Small fabrication shops keep telling us they can't find welders, and their work is too big to carry to a fixed cell. I want a collaborative MIG/MAG welding robot arm on a cart that two people can roll to the job, set level and teach by hand, with no fence. Think 300 a year. Reach is 1300 mm, payload 12 kg on the bare flange, which must be ISO 9409-1-50-4-M6 because customers change tools. They weld low frames and tall ones, so the working height has to shift by 500 mm. The wire is 1.2 mm, up to 20 m/min, at 140 A, and the arm has to be able to see the seam.

The control box and the welding source are cabinets we already have. The box gives 48 V DC, 1500 W at the peak. The cart must pass a 1.6 m gate and stay under 250 kg complete, because of the tail lift, and it must not tip whichever way the arm reaches. The arm itself needs IP54. If power goes while it stands still, the wire tip may sink 50 mm at most, and someone who is trapped must be freed without motor power.

Parts and labour should stay under 25,000 euros a set. We have our own machining, sheet metal, welding, paint and assembly. We buy castings, forgings, mouldings, rubber, extrusions, springs, gears, plating and circuit boards from regional suppliers, so don't feel tied to one way of making things.

**Design reasoning**

## What the shoulder has to hold

With 636 mm of upper arm, 548 mm of forearm and a 131.5 mm wrist offset, the last axis stands 1315 mm from the shoulder. Twelve kilograms there ask 12 × 9.81 × 1.315 = 155 N m. The arm's own links bring this to an estimated 280 N m, which sizes the shoulder.

The welding outfit is a second case. The feeder and its mount (about 6.6 kg, 729 mm out) ask 47 N m. A torch and camera of about 3 kg, 1.58 m out, ask another 47. That is less than the 12 kg case.

## Choosing where height, wire and stiffness come from

| Question | Chosen | Alternative | Why it loses |
|---|---|---|---|
| 500 mm of height | Three-stage lifting column | Arm 500 mm longer | Payload torque rises by 59 N m before the links grow, and the shoulder has none to spare |
| Wire feeder | On the forearm | On the cart | The wire would be pushed through more than 1.86 m of bending liner, the distance from shoulder to wire tip |
| Gearing | Hollow strain wave units | Planetary gears | 3 arc minutes of backlash is 1.15 mm at full reach, about a wire's diameter |
| Holding | Spring-driven pin in a ratchet | Friction disc brake | The disc has no drop, but 50 mm is allowed and a pin needs only a 3 W solenoid |
| Housings | Castings | Milled from billet | The large one needs a 150 × 171 × 155 mm block, 10.7 kg, for a shell with 4 mm walls; the cost aim rules that out |

## Six axes from three joint sizes

Rated torque is motor torque × ratio × efficiency. For the shoulder that is 2.4 × 160 × 0.73 = 280 N m.

| Axis | Motor, ratio | Rated / peak, N m | Asked at rest |
|---|---|---|---|
| J1 | 2.4 N m, 160:1 | 281 / 484 | Acceleration only |
| J2 | the same | 281 / 484 | 280, estimated |
| J3 | 1.75 N m, 100:1 | 140 / 204 | 128, estimated |
| J4, J5 | 0.65 N m, 100:1 | 51 / 70 | J4: 12 × 9.81 × 0.188 = 22, plus the wrist; J5 less |
| J6 | 0.65 N m, 50:1 | 26 / 44 | About 4, from the offset torch |

A crossed roller bearing in each reducer carries the output. The elbow shares the shoulder's brake parts and encoders, which cuts part numbers. One encoder ring sits on the motor shaft and one on a tube that turns with the output.

## Catching the arm when power goes

A 5 mm pin drops between eight ratchet teeth on the motor shaft. Before it is caught, each axis can turn by up to one tooth pitch: 45°/160 = 0.28° at J2, and 0.45° at J3, J4 and J5. At full stretch J5's axis stands upright and lowers nothing, so at the wire tip these add up to 9 + 10 + 5 = 24 mm, before any slip of the brakes.

Caught at full speed, a rigid ratchet would overload the gears, so disc springs clamp it between bronze washers. At J2 it slips from 560 N × 0.15 × (16 + 23 mm, the radii of its two faces) × 160 = 520 N m. That is about 1.9 times the load, and below the reducer's 892 N m emergency limit.

With the torch fitted, J2 holds 280 − 155 + 94 = 219 N m and slips on by 219/(520 − 219) × 9 = 7 mm as it is caught; the three axes make 7 + 5 + 2 = 14 mm. In all the tip sinks 24 + 14 = 38 mm, besides what it falls while the pins drop. With six teeth it would be 38 × 8/6, about 51 mm, and nothing would be left of the 50. The lower jaw of each pin guide is narrowed to pass between the eight. Their narrower gaps leave the pin less time to drop in at full speed, so that catch must be tested too. A gap passes J2's pin in (23.2 − 8 − 5) mm / 10.7 m/s = 1 ms, so the spring's force has to be worked out first.

The brake solenoids have a supply rail of their own. To free someone, the pendant's enabling switch and the tool's Free button are held together. The pins draw, each as the arm is eased off it, while the motors stay dead. In a power cut the pins could not draw, so a battery must stand by for boards, solenoids and the box's release relay. It may reach the solenoids only while switch and button are held, or the pins would stay up as the power goes.

## Joining links without visible bolts

Each link end is a spigot in a sleeve, with countersunk screws all round under a rubber band. At J2's peak the worst of 24 M4 screws takes 4 × 484 / (24 × 0.14) = 576 N. The forearm is 82.55 mm drawn tube. It is weakest in the 3.8 mm sleeve under the band, where J3's 204 N m peak gives about 18 MPa with the screw holes taken off. If the brakes slip only at a friction of 0.2, these become 825 N and 28 MPa; tripled at the holes' edges, that is 84 MPa against a yield of 276.

## Feeding wire and passing current

Four geared rolls grip the wire at an 18 mm radius. At 200 rpm that gives 22.6 m/min. Pulling 150 N takes 2.7 N m, plus about 0.3 for the bushes, from a 3.5 N m motor. The rolls come off with two screws each.

Current and gas enter a brass block on the feeder and share one hose to the torch. The feeder body is live, so it stands on a phenolic plate, and a phenolic bush isolates the torch. An insulating hood must keep hands off the feeder's live metal. A camera and two line lasers look at the seam.

## A cart that stays down

The arm can reach over any side, so four levelling feet stand 1380 × 1360 mm apart on a welded underframe of 88.9 mm steel tube. The cart's weight holds an estimated 1300 N m, against 1180 at J2's peak with the column up. The chassis is 9.53 mm aluminium. In steel it would weigh about 77 kg more and take the set to 260 kg or more, over the tail lift's limit.

## Wires inside, hoses outside

Power and data run from board to board through the hollow joints, with 18 mm tube bores in the three large joints and 14.5 mm in the wrist. The base cable keeps a loop on the chassis for the column's stroke. Torch hose, wire conduit and sensor leads stay outside, where they can be changed.

## How the pieces are made at 300 sets

| Pieces | Material | Process and what it asks |
|---|---|---|
| Joint housings, upper arm, elbow bend, base foot | Aluminium A356 | Cast, bored and drilled; walls from 3.5 mm |
| Joint caps, pendant shells | PC-ABS | Moulded, with draft |
| Motor shafts, output flanges | Aluminium 7075-T6 | Turned, drilled |
| Forearm, cable tubes, bearing plates | Aluminium 6061-T6 | Turned |
| Ratchets | Steel C45 | Laser cut, hardened |
| Feed gears | 42CrMo4 | Turned, hobbed |
| Torch bracket, clamp, feeder body | Aluminium 6061-T6 | Milled |
| Outlet block, torch body | Brass C360 | Milled; turned |
| Bands, wipers | NBR | Moulded |
| Cart frame | Aluminium 6063-T6 | Slot profile, sawn and drilled |
| Underframe | Steel S235 | Sawn, welded, powder coated |

Reducers, motors, encoders, solenoids, column, castors and display are bought.

## Building and opening it

Each joint is built on the bench. The gear and motor go in from the output end. The rear bearing is pressed on before the output flange closes that end, so that an anvil can back the hollow shaft. Brake, encoders and board follow from the cap end. The arm then goes up link by link from the base. In service, four screws free a cap and expose the board.

## Check against the brief

- **Reach 1300 mm:** met, 1315 mm to the last axis.
- **Payload 12 kg:** to be tested. J2's estimated load uses all of its rated torque, so it must be worked out again from weighed links, which must be lightened if it passes 281 N m. With the feeder fitted, about 8 kg remain at full reach.
- **Tool flange:** met in size, four M6 on a 50 mm circle, a 63 mm pilot, a 31.5 mm recess and a 6 H7 pin hole; pilot and recess still need their h8 and H7 tolerances.
- **Height shift 500 mm:** met, 556 mm of stroke; the raised column's stiffness is to be tested, and its maker asked whether it bears J2's brake, 693 N m at the shoulder and more at the column's foot.
- **Wire 20 m/min:** met, 22.6 m/min.
- **140 A:** the hose is rated at 200 A; heating at the joints is to be tested.
- **Seeing the seam:** camera and lasers fitted; tracking to be tested.
- **48 V, 1500 W:** to be tested. J2 alone at peak torque and full speed takes 484 × 2.27 / 0.75 = 1465 W, so the large axes cannot peak together. The control adds up what the axes draw, and slows them all alike to hold them at 1200 W. Boards (96 W at their fuse), brake solenoids (18), column (120), pendant, camera and lasers (15) bring that to 1449 W.
- **1.6 m gate:** met as drawn, 1448 mm across the underframe, with the arm folded; the sliding feet may add 152 mm when in.
- **250 kg:** met as drawn, 182 kg by the program's estimate, or about 200 when its pieces are added up; wider feet, battery and hood must share the 50 kg left.
- **No tipping:** missed; the estimated margin is only a tenth, and only on the levelling feet. At a friction of 0.2 instead of 0.15, J2's brake slips only at 520 × 0.2/0.15 = 693 N m, 209 over the joint's peak. That makes at least 1180 + 209 = 1389 N m, against the 1300 that the weight holds. The feet must stand wider both ways, sliding in for the gate, at a spread worked out for the brakes' catch; this adds weight. Switches on each foot must keep the arm off until it is both slid out and down.
- **IP54:** to be tested.
- **50 mm sink:** not shown yet. The sum gives 38 mm: 24 mm of free turning from standstill, plus 14 mm of slip as the brakes catch. The other 12 mm must cover the fall while the pins drop, and the slip that this adds; the solenoids' release time has to be worked out, and the sink is to be measured.
- **Freeing a person:** missed in a power cut; the battery's size and charging have to be worked out from what boards, solenoids and the box's own control draw. Otherwise provided for, to be tested.
- **Rolling by two people, levelling, teaching by hand:** castors, levelling feet and wrist buttons are there; to be tested.
- **Work without a fence:** missed while the feeder's live metal can be touched; the shape of its hood has to be worked out round the swinging cover, the pressure arms and the leads. Contact is to be sensed from motor current; that and the forces are to be tested. J2 alone can move the wire tip at 2.27 × 1.86 = 4.2 m/s, so a speed limit near people has to be worked out from the forces allowed.
- **25,000 euros:** not costed; parts and hours have to be added up before release. Castings, three joint sizes, shared brake parts and the slot-profile cart serve it.

Two points stay open. Travel is limited in software, with no hard stops, so that limit must be safety-rated. The outside hose holds each wrist axis to half a turn while the torch is fitted; so far only the weld programs keep to this, and the control must do so in hand teaching too.

Still to go into the model that follows; all four hold up its release, and so do adding up the cost, measuring the sink and testing the catch at full speed:

1. Spread the feet and wire their switches.
2. Add the battery.
3. Cover the feeder.
4. Give the tool flange's pilot and recess their tolerances.

design.py (build123d, millimetres) builds the pieces and their assembly, and ends with product, the parts list, where each made piece names the folder of its shop programs. Part 1 of 5:

FILE: design.py
"""Six-axis collaborative welding arm, 1300 mm reach, with wire feeder and torch, on a lifting column and cart."""

import math
from dataclasses import dataclass
from typing import NamedTuple

from build123d import *


# ---- Axes ----
MOUNT_Z = 900  # mounting face above the floor
BASE_TURN = 45
SHOULDER_HEIGHT, SHOULDER_OFFSET, UPPER_ARM, ELBOW_OFFSET, FOREARM = 165, 180, 636, 130, 548
WRIST_OFFSET, FLANGE_OFFSET = 131.5, 135
POSE = (-40.5, 14, 78.5, 15, -57.5, -52)  # J1 to J6; with J2 and J3 at 0 the arm stands upright

# ---- Sizes that many pieces share ----
WALL = 4  # castings
BAND = 1.2  # thickness of the rubber bands
PLAY, SPIGOT_PLAY, BEARING_GRIP, BEARING_SLIP = 0.02, 0.06, 0.003, 0.006  # a side: off pilots, off coupling spigots, tight on a bearing's turning ring, and free on its other
PIN_GRIP, PIN_L = 0.02, 8  # a pressed dowel's hole is reamed so much under size; the length of the small ones
DIAMOND_SHANK, DIAMOND_HEAD = 4, 5  # lengths of a diamond pin
DIAMOND_LAND, DIAMOND_PLAY = 1 / 3, 0.04  # of a diamond pin's head: its lands over its diameter, and how much it is under size
DOWEL_PLAYS = (0, 0.03)  # of two dowels' slip holes, the second is reamed over size for the scatter of their distance
PIN_ZONE = 0.02  # position tolerance of an output pin's hole
RUBBER_GRIP = 0.3
LEAD = 0.5  # lead-in chamfers
SHIM_T, GROOVE_W, GROOVE_ROUNDS = 0.2, 8, (2.286, 0.762)
WIPER_T, WIPER_L, WIPER_GRIP = 0.8, 2.7, 0.3  # the wiper's lip, and how far the housing's land bends it out
STEADY_GAP = 0.5  # from the tube's bearing to the tube's shoulder
PITCH = {2: 0.4, 2.5: 0.45, 3: 0.5, 4: 0.7, 5: 0.8, 6: 1, 8: 1.25, 10: 1.5, 12: 1.75, 16: 1, 18: 1, 20: 1.5}
TAP_DRILL = {2: 1.6, 2.5: 2.05, 3: 2.5, 4: 3.3, 5: 4.2, 6: 5, 8: 6.8, 10: 8.5, 12: 10.2, 16: 15, 18: 17, 20: 18.5}
CLEAR = {2.5: 2.9, 3: 3.4, 4: 4.5, 5: 5.5, 6: 6.6, 8: 9, 10: 11, 12: 13}
CAP_HEAD = {2.5: (4.5, 2), 3: (5.5, 2.5), 4: (7, 3), 5: (8.5, 4), 6: (10, 5), 8: (13, 6), 10: (16, 8)}  # ISO 4762: head, key
SUNK_HEAD, BUTTON_HEAD = 2.24, (1.9, 0.55)  # over the thread: the head of ISO 10642, and the head and height of ISO 7380
UP, DOWN = (0, 0, 1), (0, 0, -1)
ON = (Align.CENTER, Align.CENTER, Align.MIN)

# ---- Behind the motor, in all joints; heights above the bearing plate ----
PLATE_T, BEARING_W, HUB_H, WAVE_H = 5, 7, 2, 1
RATCHET_T, RATCHET_TEETH, TOOTH_W, SHAFT_FLAT = 1.9, 8, 8, 1
DISC_CONE = 0.2  # what is left of a disc spring's cone once it is fitted
RING_T, RING_HUB, RING_STEP, RING_SCREW = 2, 3, 5.3, 2.5
BRIDGE_SLOT, BRIDGE_H, SOLENOID_Z, BRIDGE_BOSS, BRIDGE_SCREWS = (2, 6), 12, 17, 10.8, [(-8.5, -8), (-8.5, 8)]
BRIDGE_NOSE, BRIDGE_THROAT, BRIDGE_PILOT, BRIDGE_PILOT_L = 5.5, 3, 8, 3  # before and behind the pin; the pilot in the bearing plate
SOLENOID_D, SOLENOID_L, SOLENOID_NOSE, PIN_D, PIN_STROKE, PIN_SPRING = 12, 20, 4, 5, 5, (8, 18)
HEAD_FOOT, HEAD_SCREWS = 4, [(15, -9), (15, 9)]
BOARD_T, RACK_T = 1.6, 1.52
ARM_BUS, WRIST_BUS, TOOL_BUS = "+48V +48V +48V LOGIC CANH GND GND GND SAFE CANL", "+48V +48V LOGIC CANH GND GND SAFE CANL", "LOGIC GND CANH CANL"  # pin by pin
CAP_WALL, CAP_NOTCH, GASKET_T, GASKET_GAP = 2.2, 5.5, 3, 2  # the foam is squeezed by a third


@dataclass(frozen=True)
class Coupling:
    """A spigot in a sleeve, clocked by a dowel and held by radial countersunk screws under a rubber band"""
    d: float  # outside
    length: float
    skirt: float  # the sleeve's wall under the band
    wall: float  # the spigot's wall
    thread: float
    screw: float  # length
    count: int
    rim: float
    band: float
    cord: float  # O-ring, squeezed 18 % by the chamfer in the sleeve's mouth

    r = property(lambda c: c.d / 2)
    seat = property(lambda c: c.r - BAND)
    fit = property(lambda c: c.seat - c.skirt)
    pilot = property(lambda c: c.fit - SPIGOT_PLAY)
    bore = property(lambda c: c.fit - c.wall)
    screw_z = property(lambda c: c.rim + c.band / 2)
    chamfer = property(lambda c: c.cord * 1.35)
    cord_at = property(lambda c: c.cord * 0.4)  # from spigot and shoulder
    depth = property(lambda c: c.length + 0.3)


@dataclass(frozen=True)
class Joint:
    """One size of joint. Its axis is z, the cap is toward +z, and the branch runs along +x through the origin."""
    tag: str
    link: Coupling
    out: float  # to the shoulder that the output flange seats on
    neck: float  # to the branch's shoulder
    flange: float  # from that output shoulder to the reducer
    slant: tuple  # of the cap's rim and of its step
    gear: tuple  # strain wave unit: flange, body, output ring, shaft, bore, bearing width, length
    gear_screws: tuple  # circle, count, thread, length
    output_screws: tuple
    shaft_screws: tuple  # button heads, which turn 2.3 (M4) or 1.85 (M3) clear of the end windings
    motor: tuple  # stator, air gap, rotor bore, stack, end winding
    bearing: tuple  # bore, outside
    tube: tuple  # outside, bore, and outside from the flange to its bearing
    steady: tuple  # the tube's bearing in the motor shaft: bore, outside, width
    steady_grip: float  # the interference of its outer ring
    boss: float  # how far the output flange is thickened into the spigot
    washer: float  # the brake's friction washers
    discs: tuple  # the brake's nested disc springs: outside, bore, thickness, count, newtons each
    clip: tuple  # DIN 471: thickness, groove
    ring_r: float  # encoder rings
    ring_z: float  # the lower one above the bearing plate
    rack_r: float  # the wire rack's hub
    pin_r: float  # brake pin from the axis
    slot_r: float  # the centre of the end of the board's slot for the solenoid
    pillar_r: float  # cap screws from the axis
    pillar_at: tuple  # degrees to each side of the branch
    pillar: float  # from the board to the wire rack
    crown_r: float  # the cap's top

    r = property(lambda j: j.link.r)
    face_z = property(lambda j: j.flange - j.out)  # the reducer's output face
    web = property(lambda j: j.flange - SHIM_T - 1)  # the back of the output flange's web, from its mouth
    end_z = property(lambda j: j.web + 0.5 - j.out)  # the housing's open end
    seat_z = property(lambda j: j.face_z + j.gear[5] + 1)  # the reducer's flange
    floor_z = property(lambda j: j.seat_z + 2 * j.gear_screws[2] + 2)
    back_z = property(lambda j: j.face_z + j.gear[6])
    hub_z = property(lambda j: j.back_z + 2 * j.shaft_screws[2])  # where the motor shaft is screwed on
    stack_z = property(lambda j: j.hub_z + 2 * j.shaft_screws[2] + j.motor[4] + 0.5)
    plate_z = property(lambda j: j.stack_z + j.motor[3] + j.motor[4] + 2.5)
    deck_z = property(lambda j: j.plate_z + PLATE_T)
    steady_z = property(lambda j: j.stack_z + j.motor[3] - 1 - j.steady[2])
    ratchet_z = property(lambda j: j.deck_z + HUB_H + j.washer)
    clip_z = property(lambda j: j.ratchet_z + RATCHET_T + j.washer + DISC_CONE + j.discs[2] * j.discs[3])
    ring_bores = property(lambda j: (j.bearing[0] - 3, j.tube[0] - 0.6))  # of the motor's and the output's encoder ring
    standoff = property(lambda j: round(j.ring_z + 11.7))
    board_z = property(lambda j: j.deck_z + j.standoff)
    rack_z = property(lambda j: j.board_z + BOARD_T + j.pillar)
    top_z = property(lambda j: j.rack_z + RACK_T + CAP_WALL + CAP_NOTCH)
    throat_r = property(lambda j: j.motor[0] / 2 - 1.5)  # the shoulder behind the stator
    lead_r = property(lambda j: j.motor[0] / 2 - 4)
    board_r = property(lambda j: j.pillar_r + 4)
    pilot_r = property(lambda j: j.gear[3] / 2 + 3)
    notch_r = property(lambda j: min(j.pillar_r, 44))  # where the board's wire notches begin
    sockets = property(lambda j: {"tube": (1.6 * j.rack_r, -0.65 * j.rack_r), "branch": (-26.5, 11.5) if j.tag == "S" else (-22, 19.5), "motor": (0, -1.72 * j.rack_r),
                                  "encoder": (0, j.notch_r - 9), "brake": (-j.slot_r - 5, -13)})

    def pillars(self, z=0.0, out=0.0):
        return [Location(polar(self.pillar_r + out, s * a, z), s * a) for a in self.pillar_at for s in (1, -1)]

    def rim(self, rise=0.0, step=0):
        """The slanted plane of the cap's rim, or of the step above it."""
        a = math.radians(self.slant[step])
        return Plane((0, 0, self.r + 2 + 4 * step + rise - self.r * math.tan(a)), (math.cos(a), 0, math.sin(a)), (-math.sin(a), 0, math.cos(a)))


# At a joint's peak torque the worst coupling screw takes 580, 480 or 290 N, under 70 MPa of shear; its cone seat has no play
LARGE = Joint("L", Coupling(150, 12, 3.8, 6, 4, 10, 24, 2.5, 9.5, 1.5), out=96, neck=84, flange=18.5, slant=(14, 6),
              gear=(142, 114, 96, 44, 36, 19, 50), gear_screws=(132, 12, 5, 22), output_screws=(72, 12, 5, 22), shaft_screws=(71, 4, 4, 10),
              motor=(85, 63, 51, 23, 5.5), bearing=(30, 42), tube=(22, 18, 27), steady=(25, 32, 4), steady_grip=0.028, boss=8, washer=0.91, discs=(46.5, 30.5, 0.6, 4, 140), clip=(1.5, 28.6),
              ring_r=20, ring_z=11.3, rack_r=20, pin_r=29.5, slot_r=28, pillar_r=65, pillar_at=(40, 140), pillar=40, crown_r=72)
MEDIUM = Joint("M", Coupling(116, 12, 3.8, 6, 4, 10, 16, 2.5, 9.5, 1.5), out=82, neck=68, flange=17.5, slant=(14, 6),
               gear=(110, 88, 76, 35, 29, 16, 42), gear_screws=(102, 12, 4, 20), output_screws=(57, 12, 4, 20), shaft_screws=(69, 4, 3, 8),
               motor=(85, 63, 51, 16, 5.5), bearing=(30, 42), tube=(22, 18, 27), steady=(25, 32, 4), steady_grip=0.028, boss=8, washer=0.91, discs=(46.5, 30.5, 0.6, 3, 140), clip=(1.5, 28.6),
               ring_r=20, ring_z=11.3, rack_r=20, pin_r=29.5, slot_r=28, pillar_r=48, pillar_at=(42, 142), pillar=35, crown_r=54.5)
SMALL = Joint("S", Coupling(90, 9, 2.8, 5, 3, 8, 12, 2, 7, 1), out=76.5, neck=55, flange=14, slant=(18, 13),
              gear=(80, 62, 52, 25, 19, 13, 31), gear_screws=(74, 12, 3, 16), output_screws=(40, 12, 3, 14), shaft_screws=(49, 4, 3, 8),
              motor=(60, 43, 33, 13, 4), bearing=(25, 37), tube=(17, 14.5, 18), steady=(17, 23, 4), steady_grip=0.022, boss=4, washer=0.46, discs=(39.6, 25.5, 0.5, 1, 110), clip=(1.2, 23.9),
              ring_r=16.5, ring_z=8.3, rack_r=15, pin_r=24.5, slot_r=21.5, pillar_r=34, pillar_at=(45, 135), pillar=20, crown_r=41)
SIZES = (LARGE, LARGE, MEDIUM, SMALL, SMALL, SMALL)
FOREARM_LINK = Coupling(82.55, 25, 3.8, 6, 4, 10, 12, 1.5, 9.5, 1)  # drawn tube, 3 1/4 inch; its long spigots are bonded too, 1.8 MPa at the elbow's peak

# ---- Links ----
UPPER_ARM_ROWS = [(150, 134), (222, 120), (294, 112), (366, 109), (438, 108), (510, 111)]  # from J2, diameter
UPPER_ARM_WALL = 3.5
BEND_NECK, ADAPTER_L, FOREARM_BORE = 70, 20, 72
BASE_D, BASE_FLANGE, BASE_FLATS, BASE_CORNERS, BASE_BOLTS, BASE_DOWELS, BASE_INLET_AT = 156, 12, 168, 200, 177, 55, 105
BASE_DOWEL_D, BASE_DOWEL_DEPTH, BASE_SLOT = 6, 7, 2  # the second dowel's slot is so much longer than wide
WASHER_M10 = (10.5, 20, 2)  # ISO 7089
BASE_SEAL_R, BASE_SEAL_CORD, BASE_GROOVE_W, BASE_GROOVE_H = 77, 2, 2.7, 1.55  # O-ring 152 x 2 under the foot
TOOL_END, TOOL_LID_Z, TOOL_LID_T, TOOL_PANEL_Z = 121, 125, 4, 102  # along J6
TOOL_BOSS_R, LIGHT_RING_T, TOOL_GASKET_T = 41.3, 3, 1.5
TOOL_BUTTONS, TOOL_SOCKET = (44, 76), 132  # degrees round J6
ISO_PILOT, ISO_RECESS, ISO_CIRCLE, ISO_PIN = 63, 31.5, 50, 6  # ISO 9409-1-50-4-M6; the pin hole is H7, and the tool carries the pin

# ---- Torch and seam camera, in the plane of the bracket: (x, distance from J5 along J6) ----
SPACER_T, SPACER_SCREWS, BRACKET_T = 15, (-10, 10), 30
SPACER_DOWELS, CLAMP_DOWELS, BUSH_DOWELS = [(-25, 0), (18, -7)], [(9, 30), (-9, 58)], (-15.5, 16.5)
BRACKET = [(23, 150), (23, 168), (-66, 177, 7), (-90, 205, 7), (-81, 270), (-105, 280, 7)], [(-137, 257), (-108, 246, 7), (-120, 181), (-103, 159), (-42, 150)]
TORCH_AT, TORCH_TILT = (-131, 369), 10
CLAMP_FROM, CLAMP_L, CLAMP_HALF, CLAMP_W, CLAMP_CAP, CLAMP_GAP, LEG_T = 19, 52, 22, 48, 18, 1.6, 20
CLAMP_SCREWS, PINCH_SCREWS = [(-9, 30), (9, 58)], [(y, z) for y in (-18.5, 18.5) for z in (32, 58)]
TORCH_D, TORCH_L, HOLDER_FROM, HOLDER_TO = 24, 110, 73, 172
BUSH_D, BUSH_COLLAR, LINER_D, GAS_CORD, GAS_GLAND, NOZZLE_SEAT = 26, 7, 4, 1.5, 1.2, 17
NECK_D, NECK_WALL, NECK_FROM, NECK_CORNER, NECK_BEND, NECK_R, NECK_END = 15.875, 3.7, 80, 196, 34, 50, 80
NECK_SCREWS, NECK_SLEEVE, POD_SEATS = (87, 96), 1.2, [(-23, 84), (21, 152)]
HOLDER_R, HOLDER_FLAT, HOLDER_COVER = 25, 23.2, (19, 44, 6)  # the cover's width, length and height
HOLDER_SLIT, HOLDER_EARS, HOLDER_SCREWS = 5, (9, -12), [(17, 80), (17, 105)]
POD_H, POD_KEY, POD_FOOT, POD_SCREWS, POD_GRIP = 26, (12, 2), (-8, 18), (-3, 13), 19  # the keyway's width and depth; along the pod; under its screws' heads
NECK_DIMPLE, UNION_D, UNION_L, UNION_FLATS, FERRULE_D, FERRULE_END = 3.4, 20, 14, 27, 31.5, 42
DIFFUSER_FLATS = (10, 25)  # across, from
CUFF_D, CUFF_L, CUFF_CLIP, NIPPLE_L, OUTLET_L, GAS_PORT_Z, LUG_AT = 36, 48, (4, 7), 24, 38, -14, (-17, -5, -27)
STEM_D, STEM_L, BLOCK_SCREWS, BLOCK_SEAT = 14, 53, [(14.5, -5), (14.5, 5)], 8  # the nipple's stem goes through the block into the feeder's wall
LINER_STUD, LINER_HEAD, LINER_COLLAR, LINER_GLAND = (10, 9, 1), (5, 14), 1.5, (6.6, 1.4)  # diameter, length (and pitch)
CUFF_BEAD, CUFF_GAP = 0.8, 0.6
ARM_T = 7.94
SIDE_ARM = [(-113, 190), (-85, 192), (-8, 286), (-1, 324), (-22, 338), (-52, 311), (-82, 271), (-105, 238)]
CAMERA_ARM = [(-36, 296), (5, 333), (11, 383), (-8, 388), (-26, 440), (-43, 460), (-64, 430), (-60, 405), (-44, 366), (-50, 326)]
SIDE_SCREWS, ARM_SCREWS = [(-103, 202), (-98, 230)], [(-31, 313), (-17, 325)]
SIDE_HOLES, ARM_HOLE = [(-84 + 10 * k, 246 + 13 * k) for k in range(4)], (-20, 375)
CAMERA_AT, CAMERA_TILT, SLIDE_SCREWS, CAMERA_SCREWS = (-80, 433), 35.5, (17, 34), (52, 82)
GUIDE_D, GUIDE_LEGS, GUIDE_BEND, GUIDE_R = 6.35, (78, 66), 26, 26

# ---- Feeder mount on the forearm: x toward the elbow, y away from the upper arm, z up ----
SADDLES, SADDLE_SCREWS, BRIDGE_TOP, STRAP_W = (-221, -94), (-17, 17), 46, 22  # the second saddle only bears on the forearm
LONG_PLATE, LONG_PLATE_W, LONG_PLATE_Z, LONG_PLATE_T = (-378, -45), 70, 57, 9.53
POST_X, POST_D, POST_TOP, POST_PIN_Z, SOCKET_H, SOCKET_FOOT, GRIP_L, GRIP_SEAT = -354, 11.112, 298, 208, 38, 6, 72, 25
SHEET_T, RISER, RISER_TOP, RISER_BOLTS, RISER_BOLT_Z, RISER_SCREWS = 3.04, (-108, -45), 140, (-98, -55), 129, [(-77, -23), (-77, 23)]
SHELF, SHELF_LOW, SHELF_TOP, SHELF_SCREWS = (-120, 42), 120, 146.5, [(-108, -17), (-4, -17), (-4, 17)]
INSULATOR, INSULATOR_T, WASHER_M5, WASHER_M6 = (-170, 9, -38, 90), 6.35, (5.3, 10, 1), (6.4, 12, 1.6)  # washers ISO 7089
FEEDER_AT = (-93, 0, 235)  # the wire's line, midway between the roll pairs

# ---- Wire feeder: x along the wire, y up, z toward the clear cover ----
FEED_MODULE, FEED_TEETH, FEED_BACKLASH, ROLL_X = 1, 36, 0.1, 33
ROLL_Y = FEED_MODULE * FEED_TEETH / 2
PINION_Y = -ROLL_Y - math.sqrt((2 * ROLL_Y) ** 2 - ROLL_X ** 2)
FEEDER_HALF, FEEDER_FRONT, FEEDER_FLOOR, FEEDER_BACK, AXLE_Z, GEAR_W = 76, 10, -24, -36, -12, 6.8
FEEDER_FOOT = SHELF_TOP + INSULATOR_T - FEEDER_AT[2]
FOOT_X, PIVOT, ROD_X, ARM_TOP, SPRING_Y, KNOB_Y, MOTOR_SCREW = 60, (11, 35), 70, 42, 43.5, 56.5, (31, -49)
ROD_Y, ROD_Z, ROD_SLOT, ROD_SLOT_DEPTH, ROD_SWING, CUP_TRAVEL = 6, AXLE_Z - 6, 7.4, 14, 40, (-1, 2.5)
ARM_SWING, ARM_STOP_R, ARM_STOP_AT = 45, 14, -35
ARM_PLAY = 0.25  # a pressure arm's end play on its pivot
GEAR_L, GEAR_HUB, GEAR_BUSH, ROLL_W, ROLL_SCREWS, GUIDE_SCREW = 15.6, 18, 12, 9, 26.5, (4.5, 7.5)
AXLE_L, GEAR_BUSH_L, BUSH_PROUD = 16, 15, 0.2  # the bush stands out of the gear's back, which leaves 0.2 to 0.45 of end play whatever its own length
GEAR_Z = AXLE_Z + (AXLE_L - GEAR_L + BUSH_PROUD) / 2
ROLL_R, GROOVE_Z, GROOVE_DEPTH = ROLL_Y - 0.15, -GEAR_Z - GEAR_W, 1.05  # a 60 degree V for 1.2 mm wire
COVER_T, COVER_BOTTOM, COVER_SIDE, COVER_TOP, COVER_SKIRT, COVER_EAR, COVER_HINGE = 3, -70, 18, 39, 20, 12, (-64, 2)

# ---- Cart, column and pendant ----
PROFILE, DECK_Z, DECK_T, PANEL_T = 40, 780, 4.76, 1.52
CART_X, CART_Y, NOTCH, DIVIDER_X = (-1028, 146), (-88, 663), (-220, 115), -698  # the profiles' centre lines
CHASSIS, CHASSIS_T, COLUMN_PAD = (-1048, 610, -300, 683), 9.53, (-128, 128, -91, 91)
BEAM, BEAM_WALL, BEAM_Y = 88.9, 3.2, 70  # the welded underframe
FEET_X, FEET_Y = (-800, 580), (-590, 770)  # the cart's weight holds 1300 N m about them; J2's peak asks 1180 with the column up
CASTOR_H, CASTOR_D, CASTOR_TRAIL = 155, 125, 40
CHASSIS_TOP, BEAM_ENDS = CASTOR_H + CHASSIS_T, (FEET_Y[0] - 40, FEET_Y[1] + 40)
HANDLE_POSTS, HANDLE_POST_L, HANDLE_REACH, HANDLE_Z, HANDLE_D, CONNECTOR_Z = (-25, 600), 158, 72, 920, 28.575, 30
COLUMN_STAGES, ADAPTER_T, ADAPTER_FLATS = [(163, 702), (146, 767), (129, 868)], 19.05, 218
COLUMN_TRAVEL = (-28, 250)  # of each stage; at its lowest the top plate stays a finger's room above the deck
ADAPTER_SCREWS, ADAPTER_SCREWS_AT = 180, 33  # the screws lie under the base, outside its seal
STAND_X, STAND_Y, STAND_TOP, STAND_BAR, CHEEKS = 492, 270, 875, (255, 593), (362, 542)
HOOK_X, HOOK_W, HOOK_TOP, HOOK_DROP, HOOK_REACH, HOOK_LIP, HOOK_SCREWS = 395, 56, 13, 42, 60, 24, (-21, 21)
PENDANT_X, PENDANT_W, PENDANT_H, PENDANT_TILT, PENDANT_WALL, PENDANT_FRONT, PENDANT_BACK = 452, 300, 250, 24, 2.5, 12, 22
SCREEN, BEZEL, SCREEN_Y, BUTTON_Y, BUTTON_PITCH, BUTTON_PLATE_T = (238, 164), (-128, 128, 13, 206), 114, 246, 36, 1.52
CHEEK_T, PENDANT_GLAND, ENABLING_SWITCH = 15.88, (-122, 50), (122, 150)  # on the pendant's back
PENDANT_RIM, SEAL_AT, SEAL_CORD, SEAL_GROOVE, SEAL_TONGUE = 3.6, 1.8, 1.5, (1.6, 2), (1.1, 1)  # in from the outline; width and height; the cord is squeezed by a third
PENDANT_ROUND = 1.5 * PENDANT_WALL  # the shells' outer edges, which leaves half a wall inside
PANEL_LAP, DISPLAY_T, DISPLAY_FOAM, PLATE_RUBBER, DISPLAY_BARS = 6, 9, (1.5, 1), (0.8, 0.68), (-100, 100)  # gaskets free and fitted
DISPLAY_RIB, DISPLAY_RIB_PITCH = (5, 1.4), 110
WORK_AT, WORK_TURN, WORK_H, WELD_R, WELD_RIPPLE = (-366, 572), -20, 490, 8, 7


# ---- Sketches, holes and blends ----
class Bore(NamedTuple):
    at: tuple
    along: tuple
    d: float
    depth: float
    kind: str = "plain"  # or flat, tap, ream
    sink: float = 0
    fine: float = 0  # a fine thread's pitch

    pitch = property(lambda b: b.fine or PITCH[b.d])
    core = property(lambda b: b.d - b.fine if b.fine else TAP_DRILL[b.d])


def outline(points, plane=Plane.XY):
    """A polygon; a third number rounds that corner."""
    with BuildSketch() as sketch:
        with BuildLine():
            Polyline([p[:2] for p in points], close=True)
        make_face()
        for x, y, r in (p for p in points if len(p) == 3):
            fillet(sketch.vertices().sort_by_distance((x, y, 0))[0], r)
    face = sketch.sketch.face()
    return plane * (face if face.normal_at().Z > 0 else -face)


def section(points):
    """Half a section through a round piece, as (radius, height)."""
    return outline(points, Plane.XZ)


def ring(r0, r1, z0, z1):
    return [(r0, z0), (r1, z0), (r1, z1), (r0, z1)]


def oblong(x0, x1, y0, y1, r=None):
    return [(x, y, r) if r else (x, y) for x, y in ring(x0, x1, y0, y1)]


def flats(across, z0, z1):
    """What two flats, square to x, take off a round piece."""
    return [Solid.make_box(10, 40, z1 - z0, Plane((x, -20, z0))) for x in (across / 2, -across / 2 - 10)]


def polar(r, angle, z=0.0):
    return (r * math.cos(math.radians(angle)), r * math.sin(math.radians(angle)), z)


def circle(d, count, z=0.0, start=None):
    """Points on a bolt circle, by default half a step off the x axis."""
    return [polar(d / 2, (180 / count if start is None else start) + k * 360 / count, z) for k in range(count)]


def finished(piece, bores=(), profile=None):
    """Sinks the holes into the piece that is being built, and keeps the blank, their table and the turned profile with it."""
    blank, tools = piece.part, []
    for b in bores:
        r, cone = b.d / 2, math.tan(math.radians(20))
        shape = [(0, -0.3), (b.sink / 2 + 0.3, -0.3), (r, b.sink / 2 - r)] if b.sink else [(0, 0), (r, 0)]
        if b.kind == "tap":
            core, deep = b.core / 2, b.depth + 2 * b.pitch
            shape += [(r, b.depth), (core, b.depth), (core, deep), (0, deep + core * cone)]
        else:
            shape += [(r, b.depth), (0, b.depth + r * cone * (b.kind != "flat"))]
        tools.append(Plane(b.at, z_dir=b.along) * Rot(0, 0, 40) * Solid.revolve(section(shape), 360, Axis.Z))
    if tools:
        add(tools, mode=Mode.SUBTRACT)
    part = piece.part
    part.blank, part.bores, part.profile = Part(blank.wrapped), list(bores), profile
    return part


def half_tube(rows):
    """Half of a blend. Each row is a control section: its centre, and its half axes across and toward the crown."""
    arc = ((1, 0, 1), (1, 2, 1 / 3), (-1, 2, 1 / 3), (-1, 0, 1))
    points = [[Vector(c) + Vector(u) * a + Vector(v) * b for a, b, _ in arc] for c, u, v in rows]
    return Face.make_bezier_surface(points, [[w for *_, w in arc] for _ in rows])


def disc(r, centre, normal):
    return Face(Wire([Edge.make_circle(r, Plane(centre, (0, 1, 0), normal), a, a + 180) for a in (0, 180)]))


def tee(r, low, high, neck):
    """A barrel along z that flows into a branch of the same diameter along x."""
    across = (0, r, 0)
    faces = [half_tube([((neck, 0, 0), across, (0, 0, s * r)), ((0, 0, 0), across, (r, 0, s * r)), ((0, 0, z), across, (r, 0, 0))]) for s, z in ((-1, low), (1, high))]
    for y in (-r, r):
        cheek = [Edge.make_bezier((neck, y, 0), (0, y, 0), (0, y, z)) for z in (low, high)]
        faces.append(Face(Wire([*cheek, Edge.make_line((0, y, low), (0, y, high))])))
    faces.append(Face.extrude(Edge.make_three_point_arc((0, r, low), (-r, 0, low), (0, -r, low)), (0, 0, high - low)))
    return Solid(Shell([*faces, disc(r, (0, 0, low), UP), disc(r, (0, 0, high), UP), disc(r, (neck, 0, 0), (1, 0, 0))])).fix()


def elbow(r0, r1, high, neck, full=0.62):
    """A reducing bend from radius r0 about z, at that height, to r1 about x, at neck."""
    lean = 1 - full
    faces = [half_tube([((0, 0, high), (0, r0, 0), (s * r0, 0, 0)), ((0, 0, high * lean), (0, r0, 0), (s * r0, 0, s * r1 * full)),
                        ((neck * lean, 0, 0), (0, r1, 0), (s * r0 * full, 0, s * r1)), ((neck, 0, 0), (0, r1, 0), (0, 0, s * r1))]) for s in (-1, 1)]
    return Solid(Shell([*faces, disc(r0, (0, 0, high), UP), disc(r1, (neck, 0, 0), (1, 0, 0))])).fix()


def spigot(c, at):
    """The male half of a coupling, standing on the plane at."""
    r = c.pilot
    return at * Solid.revolve(section([(0, -1), (r, -1), (r, c.length - LEAD), (r - LEAD, c.length), (0, c.length)]), 360, Axis.Z)


def radial(c, r, at=Plane.XY):
    """A plane for each screw of a coupling, at radius r, its z pointing outward."""
    return [Plane(at.location * Plane(p, UP, (*p[:2], 0)).location) for p in circle(2 * r, c.count, c.screw_z)]


def dowel_seat(c, r, at=Plane.XY):
    """The same for its one dowel, which lies between two screws."""
    return Plane(at.location * Plane((r, 0, c.screw_z), UP, (1, 0, 0)).location)


def spigot_threads(c, at):
    dowel = dowel_seat(c, c.fit, at)
    return [*(Bore(p.origin, -p.z_dir, c.thread, c.wall + 2, "tap") for p in radial(c, c.fit, at)), Bore(dowel.origin, -dowel.z_dir, c.thread - PIN_GRIP, c.wall + 2, "ream")]


def sleeve_holes(c, at=Plane.XY):
    dowel, depth = dowel_seat(c, c.r, at), BAND + c.skirt + 0.5
    return [*(Bore(p.origin, -p.z_dir, c.thread + 0.2, depth, sink=SUNK_HEAD * c.thread + 0.4 + 2 * BAND) for p in radial(c, c.r, at)),
            Bore(dowel.origin, -dowel.z_dir, c.thread, depth + 1, "ream")]


def sleeve_outside(c):
    """The female half's outline from its mouth over the rim to the band's seat."""
    return [(c.fit + c.chamfer, 0), (c.r, 0), (c.r, c.rim), (c.seat, c.rim)]


def branch(neck):
    return Plane((neck, 0, 0), UP, (1, 0, 0))


def far_end(length):
    return Plane((0, 0, length), (1, 0, 0), DOWN)


# ---- Joint: made pieces ----
def housing_skin(j):
    return tee(j.r, j.end_z, j.r + 6, j.neck)


def housing_room(j, stock=0.0):
    """The cored room between the skin and the motor sleeve, with four ribs; the cables pass through it."""
    sleeve, body, top = j.motor[0] / 2 + WALL, j.gear[1] / 2 + WALL - 0.5, j.plate_z + stock
    with BuildPart() as room:
        add(tee(j.r - WALL, j.end_z - 1, j.r + 7, j.neck - WALL))
        split(bisect_by=Plane.XY.offset(j.floor_z))
        with Locations(branch(j.r - WALL - 1 if -j.floor_z > j.link.bore else j.r)):
            Cylinder(j.link.bore, j.neck + j.link.length + 8 - j.r, align=ON)
        revolve(section([(0, j.floor_z - 1), (body, j.floor_z - 1), (body, j.back_z + 3), (sleeve, j.back_z + 6 + (body - sleeve) / 2), (sleeve, top), (0, top)]), mode=Mode.SUBTRACT)
        with BuildSketch(Plane.XY.offset(j.floor_z - 1)):
            with Locations(j.pillars()):
                Circle(4)
            with Locations(j.pillars(out=-12)):
                Rectangle(24, WALL)
            with Locations(j.pillars(out=7)[2:]):
                Rectangle(14, 6)
        extrude(amount=top - j.floor_z + 1, mode=Mode.SUBTRACT)
    return room.part


def housing_bore(j):
    """The bored steps from the open end: radius, and the height at which it ends."""
    return [(j.gear[0] / 2 + 0.25, j.seat_z), (j.gear[1] / 2, j.back_z + 1), (j.motor[0] / 2, j.stack_z + j.motor[3]), (j.throat_r, j.plate_z + 1)]


def wiper_land(j):
    """What is cut from the housing's open end to leave the land that the wiper's lip runs on"""
    land, low, high = j.link.seat, j.end_z - 1, j.end_z + WIPER_L
    return [(land - LEAD - 1, low), (j.neck, low), (j.neck, high), (land, high), (land, j.end_z + LEAD)]


def make_housing(j):
    steps, z = [], j.end_z
    for k, (r, top) in enumerate(housing_bore(j)):
        steps += [(r + LEAD, z), (r, z + LEAD), (r, top)] if k in (1, 2) else [(r, z), (r, top)]
        z = top
    pcd, count, thread, _ = j.gear_screws
    with BuildPart() as housing:
        add(housing_skin(j))
        add(spigot(j.link, branch(j.neck)))
        add(housing_room(j), mode=Mode.SUBTRACT)
        revolve(section([(0, j.end_z), *steps, (0, z)]), mode=Mode.SUBTRACT)
        revolve(section(wiper_land(j)), mode=Mode.SUBTRACT)
        split(bisect_by=j.rim(), keep=Keep.BOTTOM)
        return finished(housing, [*(Bore(p, UP, thread, j.floor_z - j.seat_z + 2, "tap") for p in circle(pcd, count, j.seat_z, 0)),
                                  *(Bore(p.position, DOWN, 3, 8, "tap") for p in j.pillars(j.plate_z)), *spigot_threads(j.link, branch(j.neck))])


def cap_form(j, inset):
    """The cap's outside, or with inset its inside: a skirt, a step, a tapered crown and four screw notches."""
    low = j.rim().origin.Z - j.r * math.tan(math.radians(j.slant[0])) - 2
    top, draft = j.top_z - inset, math.tan(math.radians(1))
    with BuildPart() as form:
        revolve(section([(0, low), (j.r + 0.2 - inset, low), (j.r + 0.2 - inset - (top - low) * draft, top), (0, top)]))
        split(bisect_by=j.rim(-inset, 1), keep=Keep.BOTTOM)
        revolve(section([(0, low), (j.r - 0.7 - inset, low), (j.crown_r - inset, top, 3.2 - inset), (0, top)]))
        with BuildSketch(Plane.XY.offset(top - CAP_NOTCH)):
            with Locations(j.pillars(out=8)):
                SlotCenterToCenter(16, 6.6 + 1.6 * inset)
        extrude(amount=CAP_NOTCH + 1, taper=-2, mode=Mode.SUBTRACT)
    return form.part


def make_cap(j):
    with BuildPart() as cap:
        add(cap_form(j, 0))
        add(cap_form(j, CAP_WALL), mode=Mode.SUBTRACT)
        split(bisect_by=j.rim().offset(GASKET_GAP))
        with Locations(j.pillars(j.top_z)):
            Hole(CLEAR[3] / 2, CAP_NOTCH + CAP_WALL)
    return cap.part


def make_cap_gasket(j):
    stretch = 1 / math.cos(math.radians(j.slant[0]))
    with BuildPart() as gasket:
        with BuildSketch():
            Ellipse(j.r * stretch, j.r)
            Ellipse((j.r - 3.5) * stretch, j.r - 3.5, mode=Mode.SUBTRACT)
        extrude(amount=GASKET_T)
    return gasket.part


def make_output_flange(j):
    """A thick disc with a round-cornered groove for the spigot; a pilot centres it on the reducer, and a diamond pin clocks it. At J1, 278 N m tilt it 0.3 mrad, with 41 MPa in the groove."""
    c, (pcd, count, thread, _) = j.link, j.output_screws
    front, face, tube, pilot, hub = c.depth - j.boss, j.flange - SHIM_T, j.tube[2] / 2, j.pilot_r - PLAY, j.gear[2] / 2
    profile = [*sleeve_outside(c), (c.seat, j.web - 0.3), (c.seat - 0.3, j.web), (hub + 3, j.web, 5), (hub, face), (pilot, face),
               (pilot, j.flange + 2 - LEAD), (pilot - LEAD, j.flange + 2), (tube, j.flange + 2), (tube, c.depth + LEAD), (tube + LEAD, c.depth), (tube + 3, c.depth),
               (tube + 3 + j.boss, front), (c.fit - GROOVE_W, front), (c.fit - GROOVE_W, c.depth, GROOVE_ROUNDS[0]), (c.fit, c.depth, GROOVE_ROUNDS[1]), (c.fit, c.chamfer)]
    with BuildPart() as flange:
        revolve(section(profile))
        return finished(flange, [*(Bore(p, DOWN, CLEAR[thread], j.flange - front + 1) for p in circle(pcd, count, j.flange)),
                                 Bore((pcd / 2, 0, face), DOWN, c.thread - PIN_GRIP, DIAMOND_SHANK + 0.3, "ream"), *sleeve_holes(c)], profile)


def make_cable_tube(j):
    """Turns with the output, keeps the wires off the motor shaft, and carries the output encoder's ring well beyond its bearing. Its shoulder shuts that bearing into its seat."""
    r, bore, root, journal, foot = j.tube[0] / 2 - PLAY, j.tube[1] / 2, j.tube[2] / 2 - PLAY / 2, j.steady[0] / 2 - PLAY / 2, j.link.depth - j.out
    step, seat, nose = j.steady_z + j.steady[2] - foot, j.deck_z + j.ring_z + RING_STEP - foot, j.ring_bores[1] / 2 - BEARING_SLIP
    shoulder, end = j.steady_z - STEADY_GAP - foot, seat + RING_T + RING_HUB
    shank = [(journal, step - 0.3), (journal - 0.3, step), (r, step), (r, seat)] if journal - r > 1 else [(journal, seat)]
    profile = [(bore + 1, -2), (root + 2, -2), (root + 2, 0), (root, 0), (root, shoulder), (journal, shoulder), *shank, (nose, seat), (nose, end), (bore + 0.3, end), (bore, end - 0.3), (bore, -1)]
    with BuildPart() as tube:
        revolve(section(profile))
        return finished(tube, profile=profile)


def make_motor_shaft(j):
    """Its screws lie outside the magnets, so that it comes off with its rotor. Two flats drive the brake's washers.
    The tube's bearing is pressed in with retaining compound; the fit alone stays tight up to 93 C (100 C in the wrist)."""
    pcd, count, thread, _ = j.shaft_screws
    rotor, journal, bore = j.motor[2] / 2 - PLAY, j.bearing[0] / 2 + BEARING_GRIP, j.tube[0] / 2 + 1
    magnets, shoulder, deck = j.stack_z - 1 - j.hub_z, j.plate_z - j.hub_z, j.deck_z - j.hub_z
    end, rim, room = deck + j.ring_z, pcd / 2 + thread + 0.5, j.motor[2] / 2 - 3
    groove, flank, root = j.clip_z - j.hub_z - 0.1, j.clip_z - j.hub_z + j.clip[0], j.clip[1] / 2
    step, nose, tip = magnets + j.motor[3] + 3, j.ring_bores[0] / 2 - BEARING_SLIP, end + RING_T + RING_HUB
    cup, low, high = (j.steady[1] - j.steady_grip) / 2, j.steady_z - j.hub_z, j.steady_z + j.steady[2] - j.hub_z
    profile = [(room + LEAD, 0), (rim, 0), (rim, thread), (rotor + 1, thread), (rotor + 1, magnets), (rotor, magnets), (rotor, step - LEAD), (rotor - LEAD, step),
               (journal + 1.5, step), (journal + 1.5, shoulder), (journal, shoulder), (journal, groove), (root, groove), (root, flank),
               (journal, flank), (journal, end - 0.3), (journal - 0.3, end), (nose, end), (nose, tip), (bore, tip), (bore, high + 0.5), (cup - 1, high + 0.5), (cup - 1, high),
               (cup, high), (cup, low + 0.3), (cup + 0.3, low), (room, low), (room, LEAD)]
    with BuildPart() as shaft:
        revolve(section(profile))
        add(flats(j.bearing[0] - 2 * SHAFT_FLAT, deck + HUB_H - 0.3, end), mode=Mode.SUBTRACT)
        return finished(shaft, [Bore(p, UP, CLEAR[thread], thread + 0.5) for p in circle(pcd, count)], profile)


def make_bearing_plate(j):
    """Closes the motor, and carries brake and encoder head; the rear bearing slides in it against a wave washer, and notches pass the wires."""
    r, pilot, seat, top = j.pillar_r + 4.5, j.throat_r - PLAY, j.bearing[1] / 2 + BEARING_SLIP, PLATE_T + HUB_H
    profile = [(seat - 2.5, -WAVE_H - 1.5), (seat + 2.5, -WAVE_H - 1.5), (seat + 2.5, -1.5), (pilot - LEAD, -1.5), (pilot, LEAD - 1.5), (pilot, 0), (r, 0), (r, PLATE_T),
               (seat + 1.5, PLATE_T), (seat + 1.5, top), (seat + LEAD, top), (seat, top - LEAD), (seat, -WAVE_H), (seat - 2.5, -WAVE_H)]
    with BuildPart() as plate:
        revolve(section(profile))
        with BuildSketch(Plane.XY.offset(-2)):
            with Locations((j.throat_r + 21, 0)):
                RectangleRounded(40, 0.9 * j.pillar_r, 7)
            with Locations((0, -j.lead_r - 16.5)):
                RectangleRounded(18, 40, 5)
        extrude(amount=top + 2, mode=Mode.SUBTRACT)
        threads = [(x - j.pin_r, y) for x, y in BRIDGE_SCREWS] + [(-y, x + j.ring_r) for x, y in HEAD_SCREWS]
        return finished(plate, [*(Bore(p.position, DOWN, CLEAR[3], PLATE_T + 0.5) for p in j.pillars(PLATE_T)),
                                *(Bore((*p, PLATE_T), DOWN, 3, PLATE_T + 3, "tap") for p in threads), Bore((-j.pin_r, 0, PLATE_T), DOWN, BRIDGE_PILOT, BRIDGE_PILOT_L + 1, "ream")], profile)


def make_ratchet(j):
    """The brake pin drops between its teeth. It slips between two keyed bronze washers: at a dry friction of 0.15 to 0.2 with 520 to 690 N m at J1 and J2, 240 to 320 at J3
    and 54 to 72 at J4 and J5. That is over 1.5 times what the loaded arm weighs on them, and under the reducers' limits for an emergency stop (892, 369 and 143 N m)."""
    root = j.pin_r - BRIDGE_PILOT / 2 - 0.3  # the bridge's lower jaw goes in between two teeth
    with BuildPart() as ratchet:
        with BuildSketch() as star:
            Circle(root)
            with PolarLocations(j.pin_r - 3.5, RATCHET_TEETH, 180 / RATCHET_TEETH):
                RectangleRounded(10, TOOTH_W, 1)
            fillet([v for v in star.vertices() if abs(math.hypot(v.X, v.Y) - root) < 0.01 and abs(v.Y) > 0.01], 1)
            Circle(j.bearing[0] / 2 + 0.15, mode=Mode.SUBTRACT)
        extrude(amount=RATCHET_T)
    return ratchet.part


def make_brake_washer(j, outside):
    """Keyed on the motor shaft's flats, so that only its dry face on the ratchet slips."""
    with BuildPart() as washer:
        with BuildSketch() as bore:
            Circle(j.bearing[0] / 2 + 0.1)
            Rectangle(j.bearing[0] - 2 * SHAFT_FLAT + 0.2, outside, mode=Mode.INTERSECT)
        Cylinder(outside / 2, j.washer, align=ON)
        extrude(bore.sketch, j.washer, mode=Mode.SUBTRACT)
    return washer.part


def make_friction_washer(j):
    return make_brake_washer(j, j.bearing[0] + 3.8)


def make_thrust_washer(j):
    return make_brake_washer(j, j.discs[0] + 0.5)


def make_brake_bridge():
    """Guides the pin, whose axis is z, above and below the ratchet's teeth; its pilot takes their blow into the bearing plate.
    At 3470 rpm the ratchet brings 0.84 J, or about 4.2 kN: 360 MPa of bending in the pin, 810 in a tooth, and 180 on the plate's hole."""
    (jaw, guide), pilot = BRIDGE_SLOT, BRIDGE_PILOT / 2
    with BuildPart() as bridge:
        extrude(outline([(-12.5, -11.5, 3), (-4, -11.5, 1), (BRIDGE_NOSE, -5, 3), (BRIDGE_NOSE, 5, 3), (-4, 11.5, 1), (-12.5, 11.5, 3)]), BRIDGE_H)
        revolve(section(ring(0, BRIDGE_BOSS / 2, BRIDGE_H, SOLENOID_Z)))
        revolve(section([(0, -BRIDGE_PILOT_L), (pilot - 0.3, -BRIDGE_PILOT_L), (pilot - PLAY / 2, 0.3 - BRIDGE_PILOT_L), (pilot - PLAY / 2, 0), (0, 0)]))
        extrude(outline([(pilot, 0), (10, 0), (10, guide), (-BRIDGE_THROAT, guide), (-BRIDGE_THROAT, jaw), (pilot, jaw)], Plane.XZ), 15, both=True, mode=Mode.SUBTRACT)
        for s in (-1, 1):  # the lower jaw's flanks run along the teeth that it passes between
            extrude(outline([(-BRIDGE_THROAT, s * 6.2), (5, s * 2.9), (5, s * 15), (-BRIDGE_THROAT, s * 15)]), jaw, mode=Mode.SUBTRACT)
        return finished(bridge, [Bore((0, 0, -BRIDGE_PILOT_L), UP, PIN_D, BRIDGE_PILOT_L + BRIDGE_H, "ream"), Bore((0, 0, SOLENOID_Z), DOWN, 8, SOLENOID_NOSE + 1.5, "tap", fine=1),
                                 *(Bore((*p, 0), UP, CLEAR[3], BRIDGE_H + 0.5) for p in BRIDGE_SCREWS)])


def make_drive_board(j):
    """Notches pass the bus (+x), the encoder lead (+y), the solenoid (-x) and the motor leads (-y)."""
    with BuildPart() as board:
        with BuildSketch():
            Circle(j.board_r)
            Circle(j.tube[1] / 2 + 1.5, mode=Mode.SUBTRACT)
            with Locations(j.pillars()):
                Circle(1.6, mode=Mode.SUBTRACT)
            with PolarLocations(j.notch_r + 20, 3, -90, 270):
                RectangleRounded(40, 14, 2, mode=Mode.SUBTRACT)
            with Locations((-j.slot_r - 25, 0)):
                SlotCenterToCenter(50, SOLENOID_D + 1, mode=Mode.SUBTRACT)
            if j is not SMALL:  # pegs of the Mega-Fit motor socket
                with Locations((0, j.sockets["motor"][1] + 1.83)), GridLocations(16.04, 0, 2, 1):
                    Circle(1.5, mode=Mode.SUBTRACT)
        extrude(amount=BOARD_T)
    return board.part


def make_wire_rack(j):
    with BuildPart() as rack:
        with BuildSketch():
            Circle(j.rack_r + 1)
            with Locations(j.pillars(out=-j.pillar_r / 2)):
                SlotCenterToCenter(j.pillar_r, 7)
            Circle(j.rack_r - 4, mode=Mode.SUBTRACT)
            with Locations(j.pillars()):
                Circle(CLEAR[3] / 2, mode=Mode.SUBTRACT)
        extrude(amount=RACK_T)
    return rack.part


def make_band(c):
    with BuildPart() as band:
        revolve(section(ring(c.seat - RUBBER_GRIP, c.r + 0.1, c.rim, c.rim + c.band)))
    return band.part


def make_wiper_ring(j):
    """Bonded to the output flange. Its thin greased lip is bent out by the housing's land, with 0.014 N a millimetre: it drags 0.25 N m at J1 and 0.09 at J6 even when dry."""
    c = j.link
    bore, foot, edge, end = c.seat + PLAY, c.rim + c.band, c.seat - WIPER_GRIP, j.web + WIPER_L
    with BuildPart() as wiper:
        revolve(section([(bore, foot), (c.r, foot), (c.r, j.web), (edge + WIPER_T, end), (edge, end), (c.r - WIPER_T, j.web), (bore, j.web - 0.3)]))
    return wiper.part


# ---- Joint: bought pieces ----
def race(j):
    """The crossed rollers' track, between the two rings: radius, height, half diagonal."""
    return j.gear[2] / 2, j.gear[5] / 2 + 1, j.gear[5] / 4


def make_outer_ring(j):
    (r, z, h), (pcd, count, thread, _), top = race(j), j.gear_screws, j.gear[5] + 1
    r, nose = r + 0.05, j.gear[1] / 2
    with BuildPart() as outer:
        revolve(section([(r, 1), (nose, 1), (nose, thread + 2), (j.gear[0] / 2, thread + 2), (j.gear[0] / 2, top), (r, top), (r, z + h), (r + h, z), (r, z - h)]))
        return finished(outer, [Bore(p, DOWN, CLEAR[thread], top) for p in circle(pcd, count, top, 0)])


def make_inner_ring(j):
    (r, z, h), (pcd, count, thread, _) = race(j), j.output_screws
    with BuildPart() as inner:
        revolve(section([(j.pilot_r, 0), (r, 0), (r, z - h), (r + h, z), (r, z + h), (r, j.gear[5]), (j.pilot_r, j.gear[5])]))
        return finished(inner, [*(Bore(p, UP, thread, 2 * thread + 1, "tap") for p in circle(pcd, count)), Bore((pcd / 2, 0, 0), UP, j.link.thread, PIN_L / 2 + 1, "ream")])


def make_flexspline(j):
    r, foot, lip = j.gear[1] * 0.36, j.gear[5], j.gear[6] - 6
    with BuildPart() as cup:
        revolve(section([(j.pilot_r, foot), (j.pilot_r + 4, foot), (j.pilot_r + 4, foot + 1), (r - 0.5, foot + 1), (r - 0.5, lip - r / 3), (r, lip - r / 3), (r, lip),
                         (r - 1, lip), (r - 1, foot + 1.6), (j.pilot_r, foot + 1.6)]))
    return cup.part


def make_circular_spline(j):
    r, foot, lip, body, seal = j.gear[1] * 0.36 + 0.1, j.gear[5] + 1, j.gear[6] - 6, j.gear[1] / 2 - PLAY, j.gear[3] / 2 + 4
    with BuildPart() as spline:
        revolve(section([(body - 4, foot), (body, foot), (body, j.gear[6] - 1), (body - 1, j.gear[6]), (seal, j.gear[6]), (seal, lip + 2), (r + 2, lip + 2), (r + 2, lip),
                         (r, lip), (r, lip - r / 3), (body - 4, lip - r / 3)]))
    return spline.part


def make_lip_seal(j):
    r = j.gear[3] / 2
    with BuildPart() as seal:
        revolve(section([(r, 0.8), (r + 1, 0), (r + 1.8, 2.8), (r + 3, 2.8), (r + 3, 0), (r + 4, 0), (r + 4, 4), (r + 0.8, 4)]))
    return seal.part

def make_wave_generator(j):
    """The hollow input shaft with its front bearing, its cam in a thin ball bearing, and the hub for the motor shaft."""
    (pcd, count, thread, _), shaft, bore = j.shaft_screws, j.gear[3] / 2, j.gear[4] / 2
    cam, lip, hub, rim, pilot = j.gear[1] * 0.36 - 1.05, j.gear[6] - 6, j.hub_z - j.face_z, pcd / 2 + thread + 0.5, j.motor[2] / 2 - 3 - PLAY
    with BuildPart() as wave:
        revolve(section([(bore, 3), (j.pilot_r - 0.05, 3), (j.pilot_r - 0.05, 9), (shaft, 9), (shaft, lip - cam / 4), (cam, lip - cam / 4), (cam, lip), (shaft, lip),
                         (shaft, j.gear[6] + 0.5), (rim, j.gear[6] + 0.5), (rim, hub), (pilot, hub), (pilot, hub + 2), (bore, hub + 2)]))
        return finished(wave, [Bore(p, DOWN, thread, 2 * thread, "tap") for p in circle(pcd, count, hub)])


def make_stator(j):
    with BuildPart() as stator:
        revolve(section(ring(j.motor[1] / 2, j.motor[0] / 2 - PLAY, 0, j.motor[3])))
        with PolarLocations(j.motor[1] / 2, 24, 7.5):
            Box(2.4, 1.2, j.motor[3], align=ON, mode=Mode.SUBTRACT)
    return stator.part


def make_windings(j):
    outer, inner, stack, tall = j.motor[0] / 2 - 2.2, j.motor[1] / 2 + 1.3, *j.motor[3:]
    with BuildPart() as windings:
        for z, way in ((0, -1), (stack, 1)):
            end = z + way * tall
            revolve(section([(inner, z), (outer, z), (outer, end - way), (outer - 0.6, end), (inner + 0.6, end), (inner, end - way)]))
    return windings.part


def make_rotor(j):
    r = j.motor[1] / 2 - 0.6
    with BuildPart() as rotor:
        revolve(section(ring(j.motor[2] / 2, r, -1, j.motor[3] + 1)))
        with PolarLocations(r, 20, 9):
            Box(5, 0.6, 3 * j.motor[3], mode=Mode.SUBTRACT)
    return rotor.part


def make_ring(bore, outside, height):
    """Bushes and washers."""
    with BuildPart() as plain:
        revolve(section(ring(bore / 2, outside / 2, 0, height)))
    return plain.part


def make_bearing_ring(bore, outside, width, outer):
    """The balls are drawn as a ridge of the inner ring"""
    ball, back = (outside - bore) / 12, (outside if outer else bore) / 2
    track = bore / 2 + 2 * ball + 0.02 * outer
    return turned([(back, 0), (track, 0), (track, width / 2 - ball), (track + ball, width / 2), (track, width / 2 + ball), (track, width), (back, width)])


def make_wave_washer(j):
    """Its crests are drawn 0.15 into the bearing's outer ring."""
    r, t = j.bearing[1] / 2 - 0.25, 0.3
    with BuildPart() as washer:
        with BuildSketch(Plane.XZ):
            with BuildLine():
                arcs = [ThreePointArc((-r - 0.1, WAVE_H + 0.15 - t + z), (0, z), (r + 0.1, WAVE_H + 0.15 - t + z)) for z in (0, t)]
                for end in (0, 1):
                    Line(arcs[0] @ end, arcs[1] @ end)
            make_face()
        extrude(amount=r + 1, both=True)
        revolve(section(ring(r - 2, r, -1, 2)), mode=Mode.INTERSECT)
    return washer.part


def make_encoder_ring(j, output):
    """On a hub with a set screw, so that the joint comes apart."""
    bore, top = j.ring_bores[output] / 2, RING_T + RING_HUB
    hub = bore + RING_SCREW
    return turned([(bore, 0), (j.ring_r, 0), (j.ring_r, RING_T), (hub, RING_T), (hub, top), (bore, top)], [Bore((0, -hub, top - RING_HUB / 2), (0, 1, 0), 2, RING_SCREW + 0.2, "tap")])


def make_diamond_pin(d):
    """Its round shank is pressed in, and the floors of two blind holes keep it. Its head is relieved along x, toward the pilot, and bears on two lands only."""
    r, land = (d - DIAMOND_PLAY) / 2, DIAMOND_LAND * d / 2
    crest = math.sqrt(r ** 2 - land ** 2)
    with BuildPart() as pin:
        revolve(section([(0, -DIAMOND_SHANK), (d / 2 - 0.3, -DIAMOND_SHANK), (d / 2, 0.3 - DIAMOND_SHANK), (d / 2, 0), (r, 0), (r, DIAMOND_HEAD - 0.3), (r - 0.3, DIAMOND_HEAD), (0, DIAMOND_HEAD)]))
        for s in (-1, 1):
            relief = [(land, d), (land, crest), (0.7 * r, 0), (land, -crest), (land, -d), (d, 0)]
            extrude(outline([(s * x, y) for x, y in relief]), DIAMOND_HEAD, mode=Mode.SUBTRACT)
    return pin.part


def make_friction_shim(j):
    """Its diamond grit lets the output screws carry three times the peak torque."""
    pcd, count, thread, _ = j.output_screws
    with BuildPart() as shim:
        revolve(section(ring(j.pilot_r + 0.1, j.gear[2] / 2 - 0.5, 0, SHIM_T)))
        with Locations(*circle(pcd, count), (pcd / 2, 0)):
            Hole(CLEAR[thread] / 2)
    return shim.part


def make_disc_spring(j):
    """Hangs under its inner edge; its rim is drawn 0.15 into what it presses on."""
    outer, inner, t, cone = j.discs[0] / 2, j.discs[1] / 2, j.discs[2], DISC_CONE + 0.15
    with BuildPart() as spring:
        revolve(section([(inner, 0), (inner, -t), (outer, -t - cone), (outer, -cone)]))
    return spring.part


def make_circlip(j):
    with BuildPart() as clip:
        revolve(section(ring(j.clip[1] / 2, j.bearing[0] / 2 + 2.4, 0, j.clip[0])), revolution_arc=335)
    return clip.part


def make_solenoid():
    """Its nose is bored clear of the pin, and takes none of the brake's load."""
    bore, room, roof = PIN_D / 2 + 0.15, PIN_D / 2 + 0.6, PIN_SPRING[1]
    with BuildPart() as coil:
        revolve(section([(bore, -SOLENOID_NOSE), (4, -SOLENOID_NOSE), (4, 0), (SOLENOID_D / 2, 0), (SOLENOID_D / 2, SOLENOID_L), (0, SOLENOID_L), (0, roof), (room, roof), (room, 0), (bore, 0)]))
    return coil.part


def make_brake_pin():
    """The solenoid's plunger, drawn in: the brake is off."""
    r, armature, tip, (seat, top) = PIN_D / 2 - PLAY, PIN_D / 2 + 0.5, BRIDGE_SLOT[1] - 0.4 - SOLENOID_Z, PIN_SPRING
    with BuildPart() as pin:
        revolve(section([(0, tip), (r - 0.3, tip), (r, tip + 0.3), (r, PIN_STROKE), (armature, PIN_STROKE), (armature, top), (1.8, top), (1.8, seat), (0, seat)]))
    return pin.part


def make_encoder_head(j):
    """Reads the motor's ring from above and the output's ring from below; the rings' rim is at x = 0."""
    low, high = j.ring_z + RING_T + 0.6, j.ring_z + RING_STEP - 0.6
    with BuildPart() as head:
        extrude(outline(oblong(12, 18.5, -12.5, 12.5, 2)), HEAD_FOOT - 0.5)
        extrude(outline([(12.5, 0), (18.5, 0), (18.5, high), (-2.5, high), (-2.5, low), (12.5, low)], Plane.XZ), 5.5, both=True)
        return finished(head, [Bore((*p, HEAD_FOOT), DOWN, CLEAR[3], HEAD_FOOT) for p in HEAD_SCREWS])


def make_guard_ring(j):
    r = j.tube[1] / 2
    with BuildPart() as grommet:
        revolve(section([(r, -1.2, 0.8), (r + 2.8, -1.2), (r + 2.8, 0), (r + 1.5, 0), (r + 1.5, BOARD_T), (r + 2.8, BOARD_T), (r + 2.8, BOARD_T + 1.2), (r, BOARD_T + 1.2, 0.8)]))
    return grommet.part


def make_cord_ring(r, cord):
    with BuildPart() as seal:
        Torus(r, cord / 2)
    return seal.part


def make_o_ring(c):
    return make_cord_ring(c.pilot + c.cord_at, c.cord)


def make_standoff(length, stud):
    with BuildPart() as standoff:
        with BuildSketch():
            RegularPolygon(2.75, 6, major_radius=False)
        extrude(amount=length)
        with Locations((0, 0, -stud)):
            Cylinder(1.5, stud, align=ON)
        return finished(standoff, [Bore((0, 0, length), DOWN, 3, min(8, length - 2.5), "tap")])
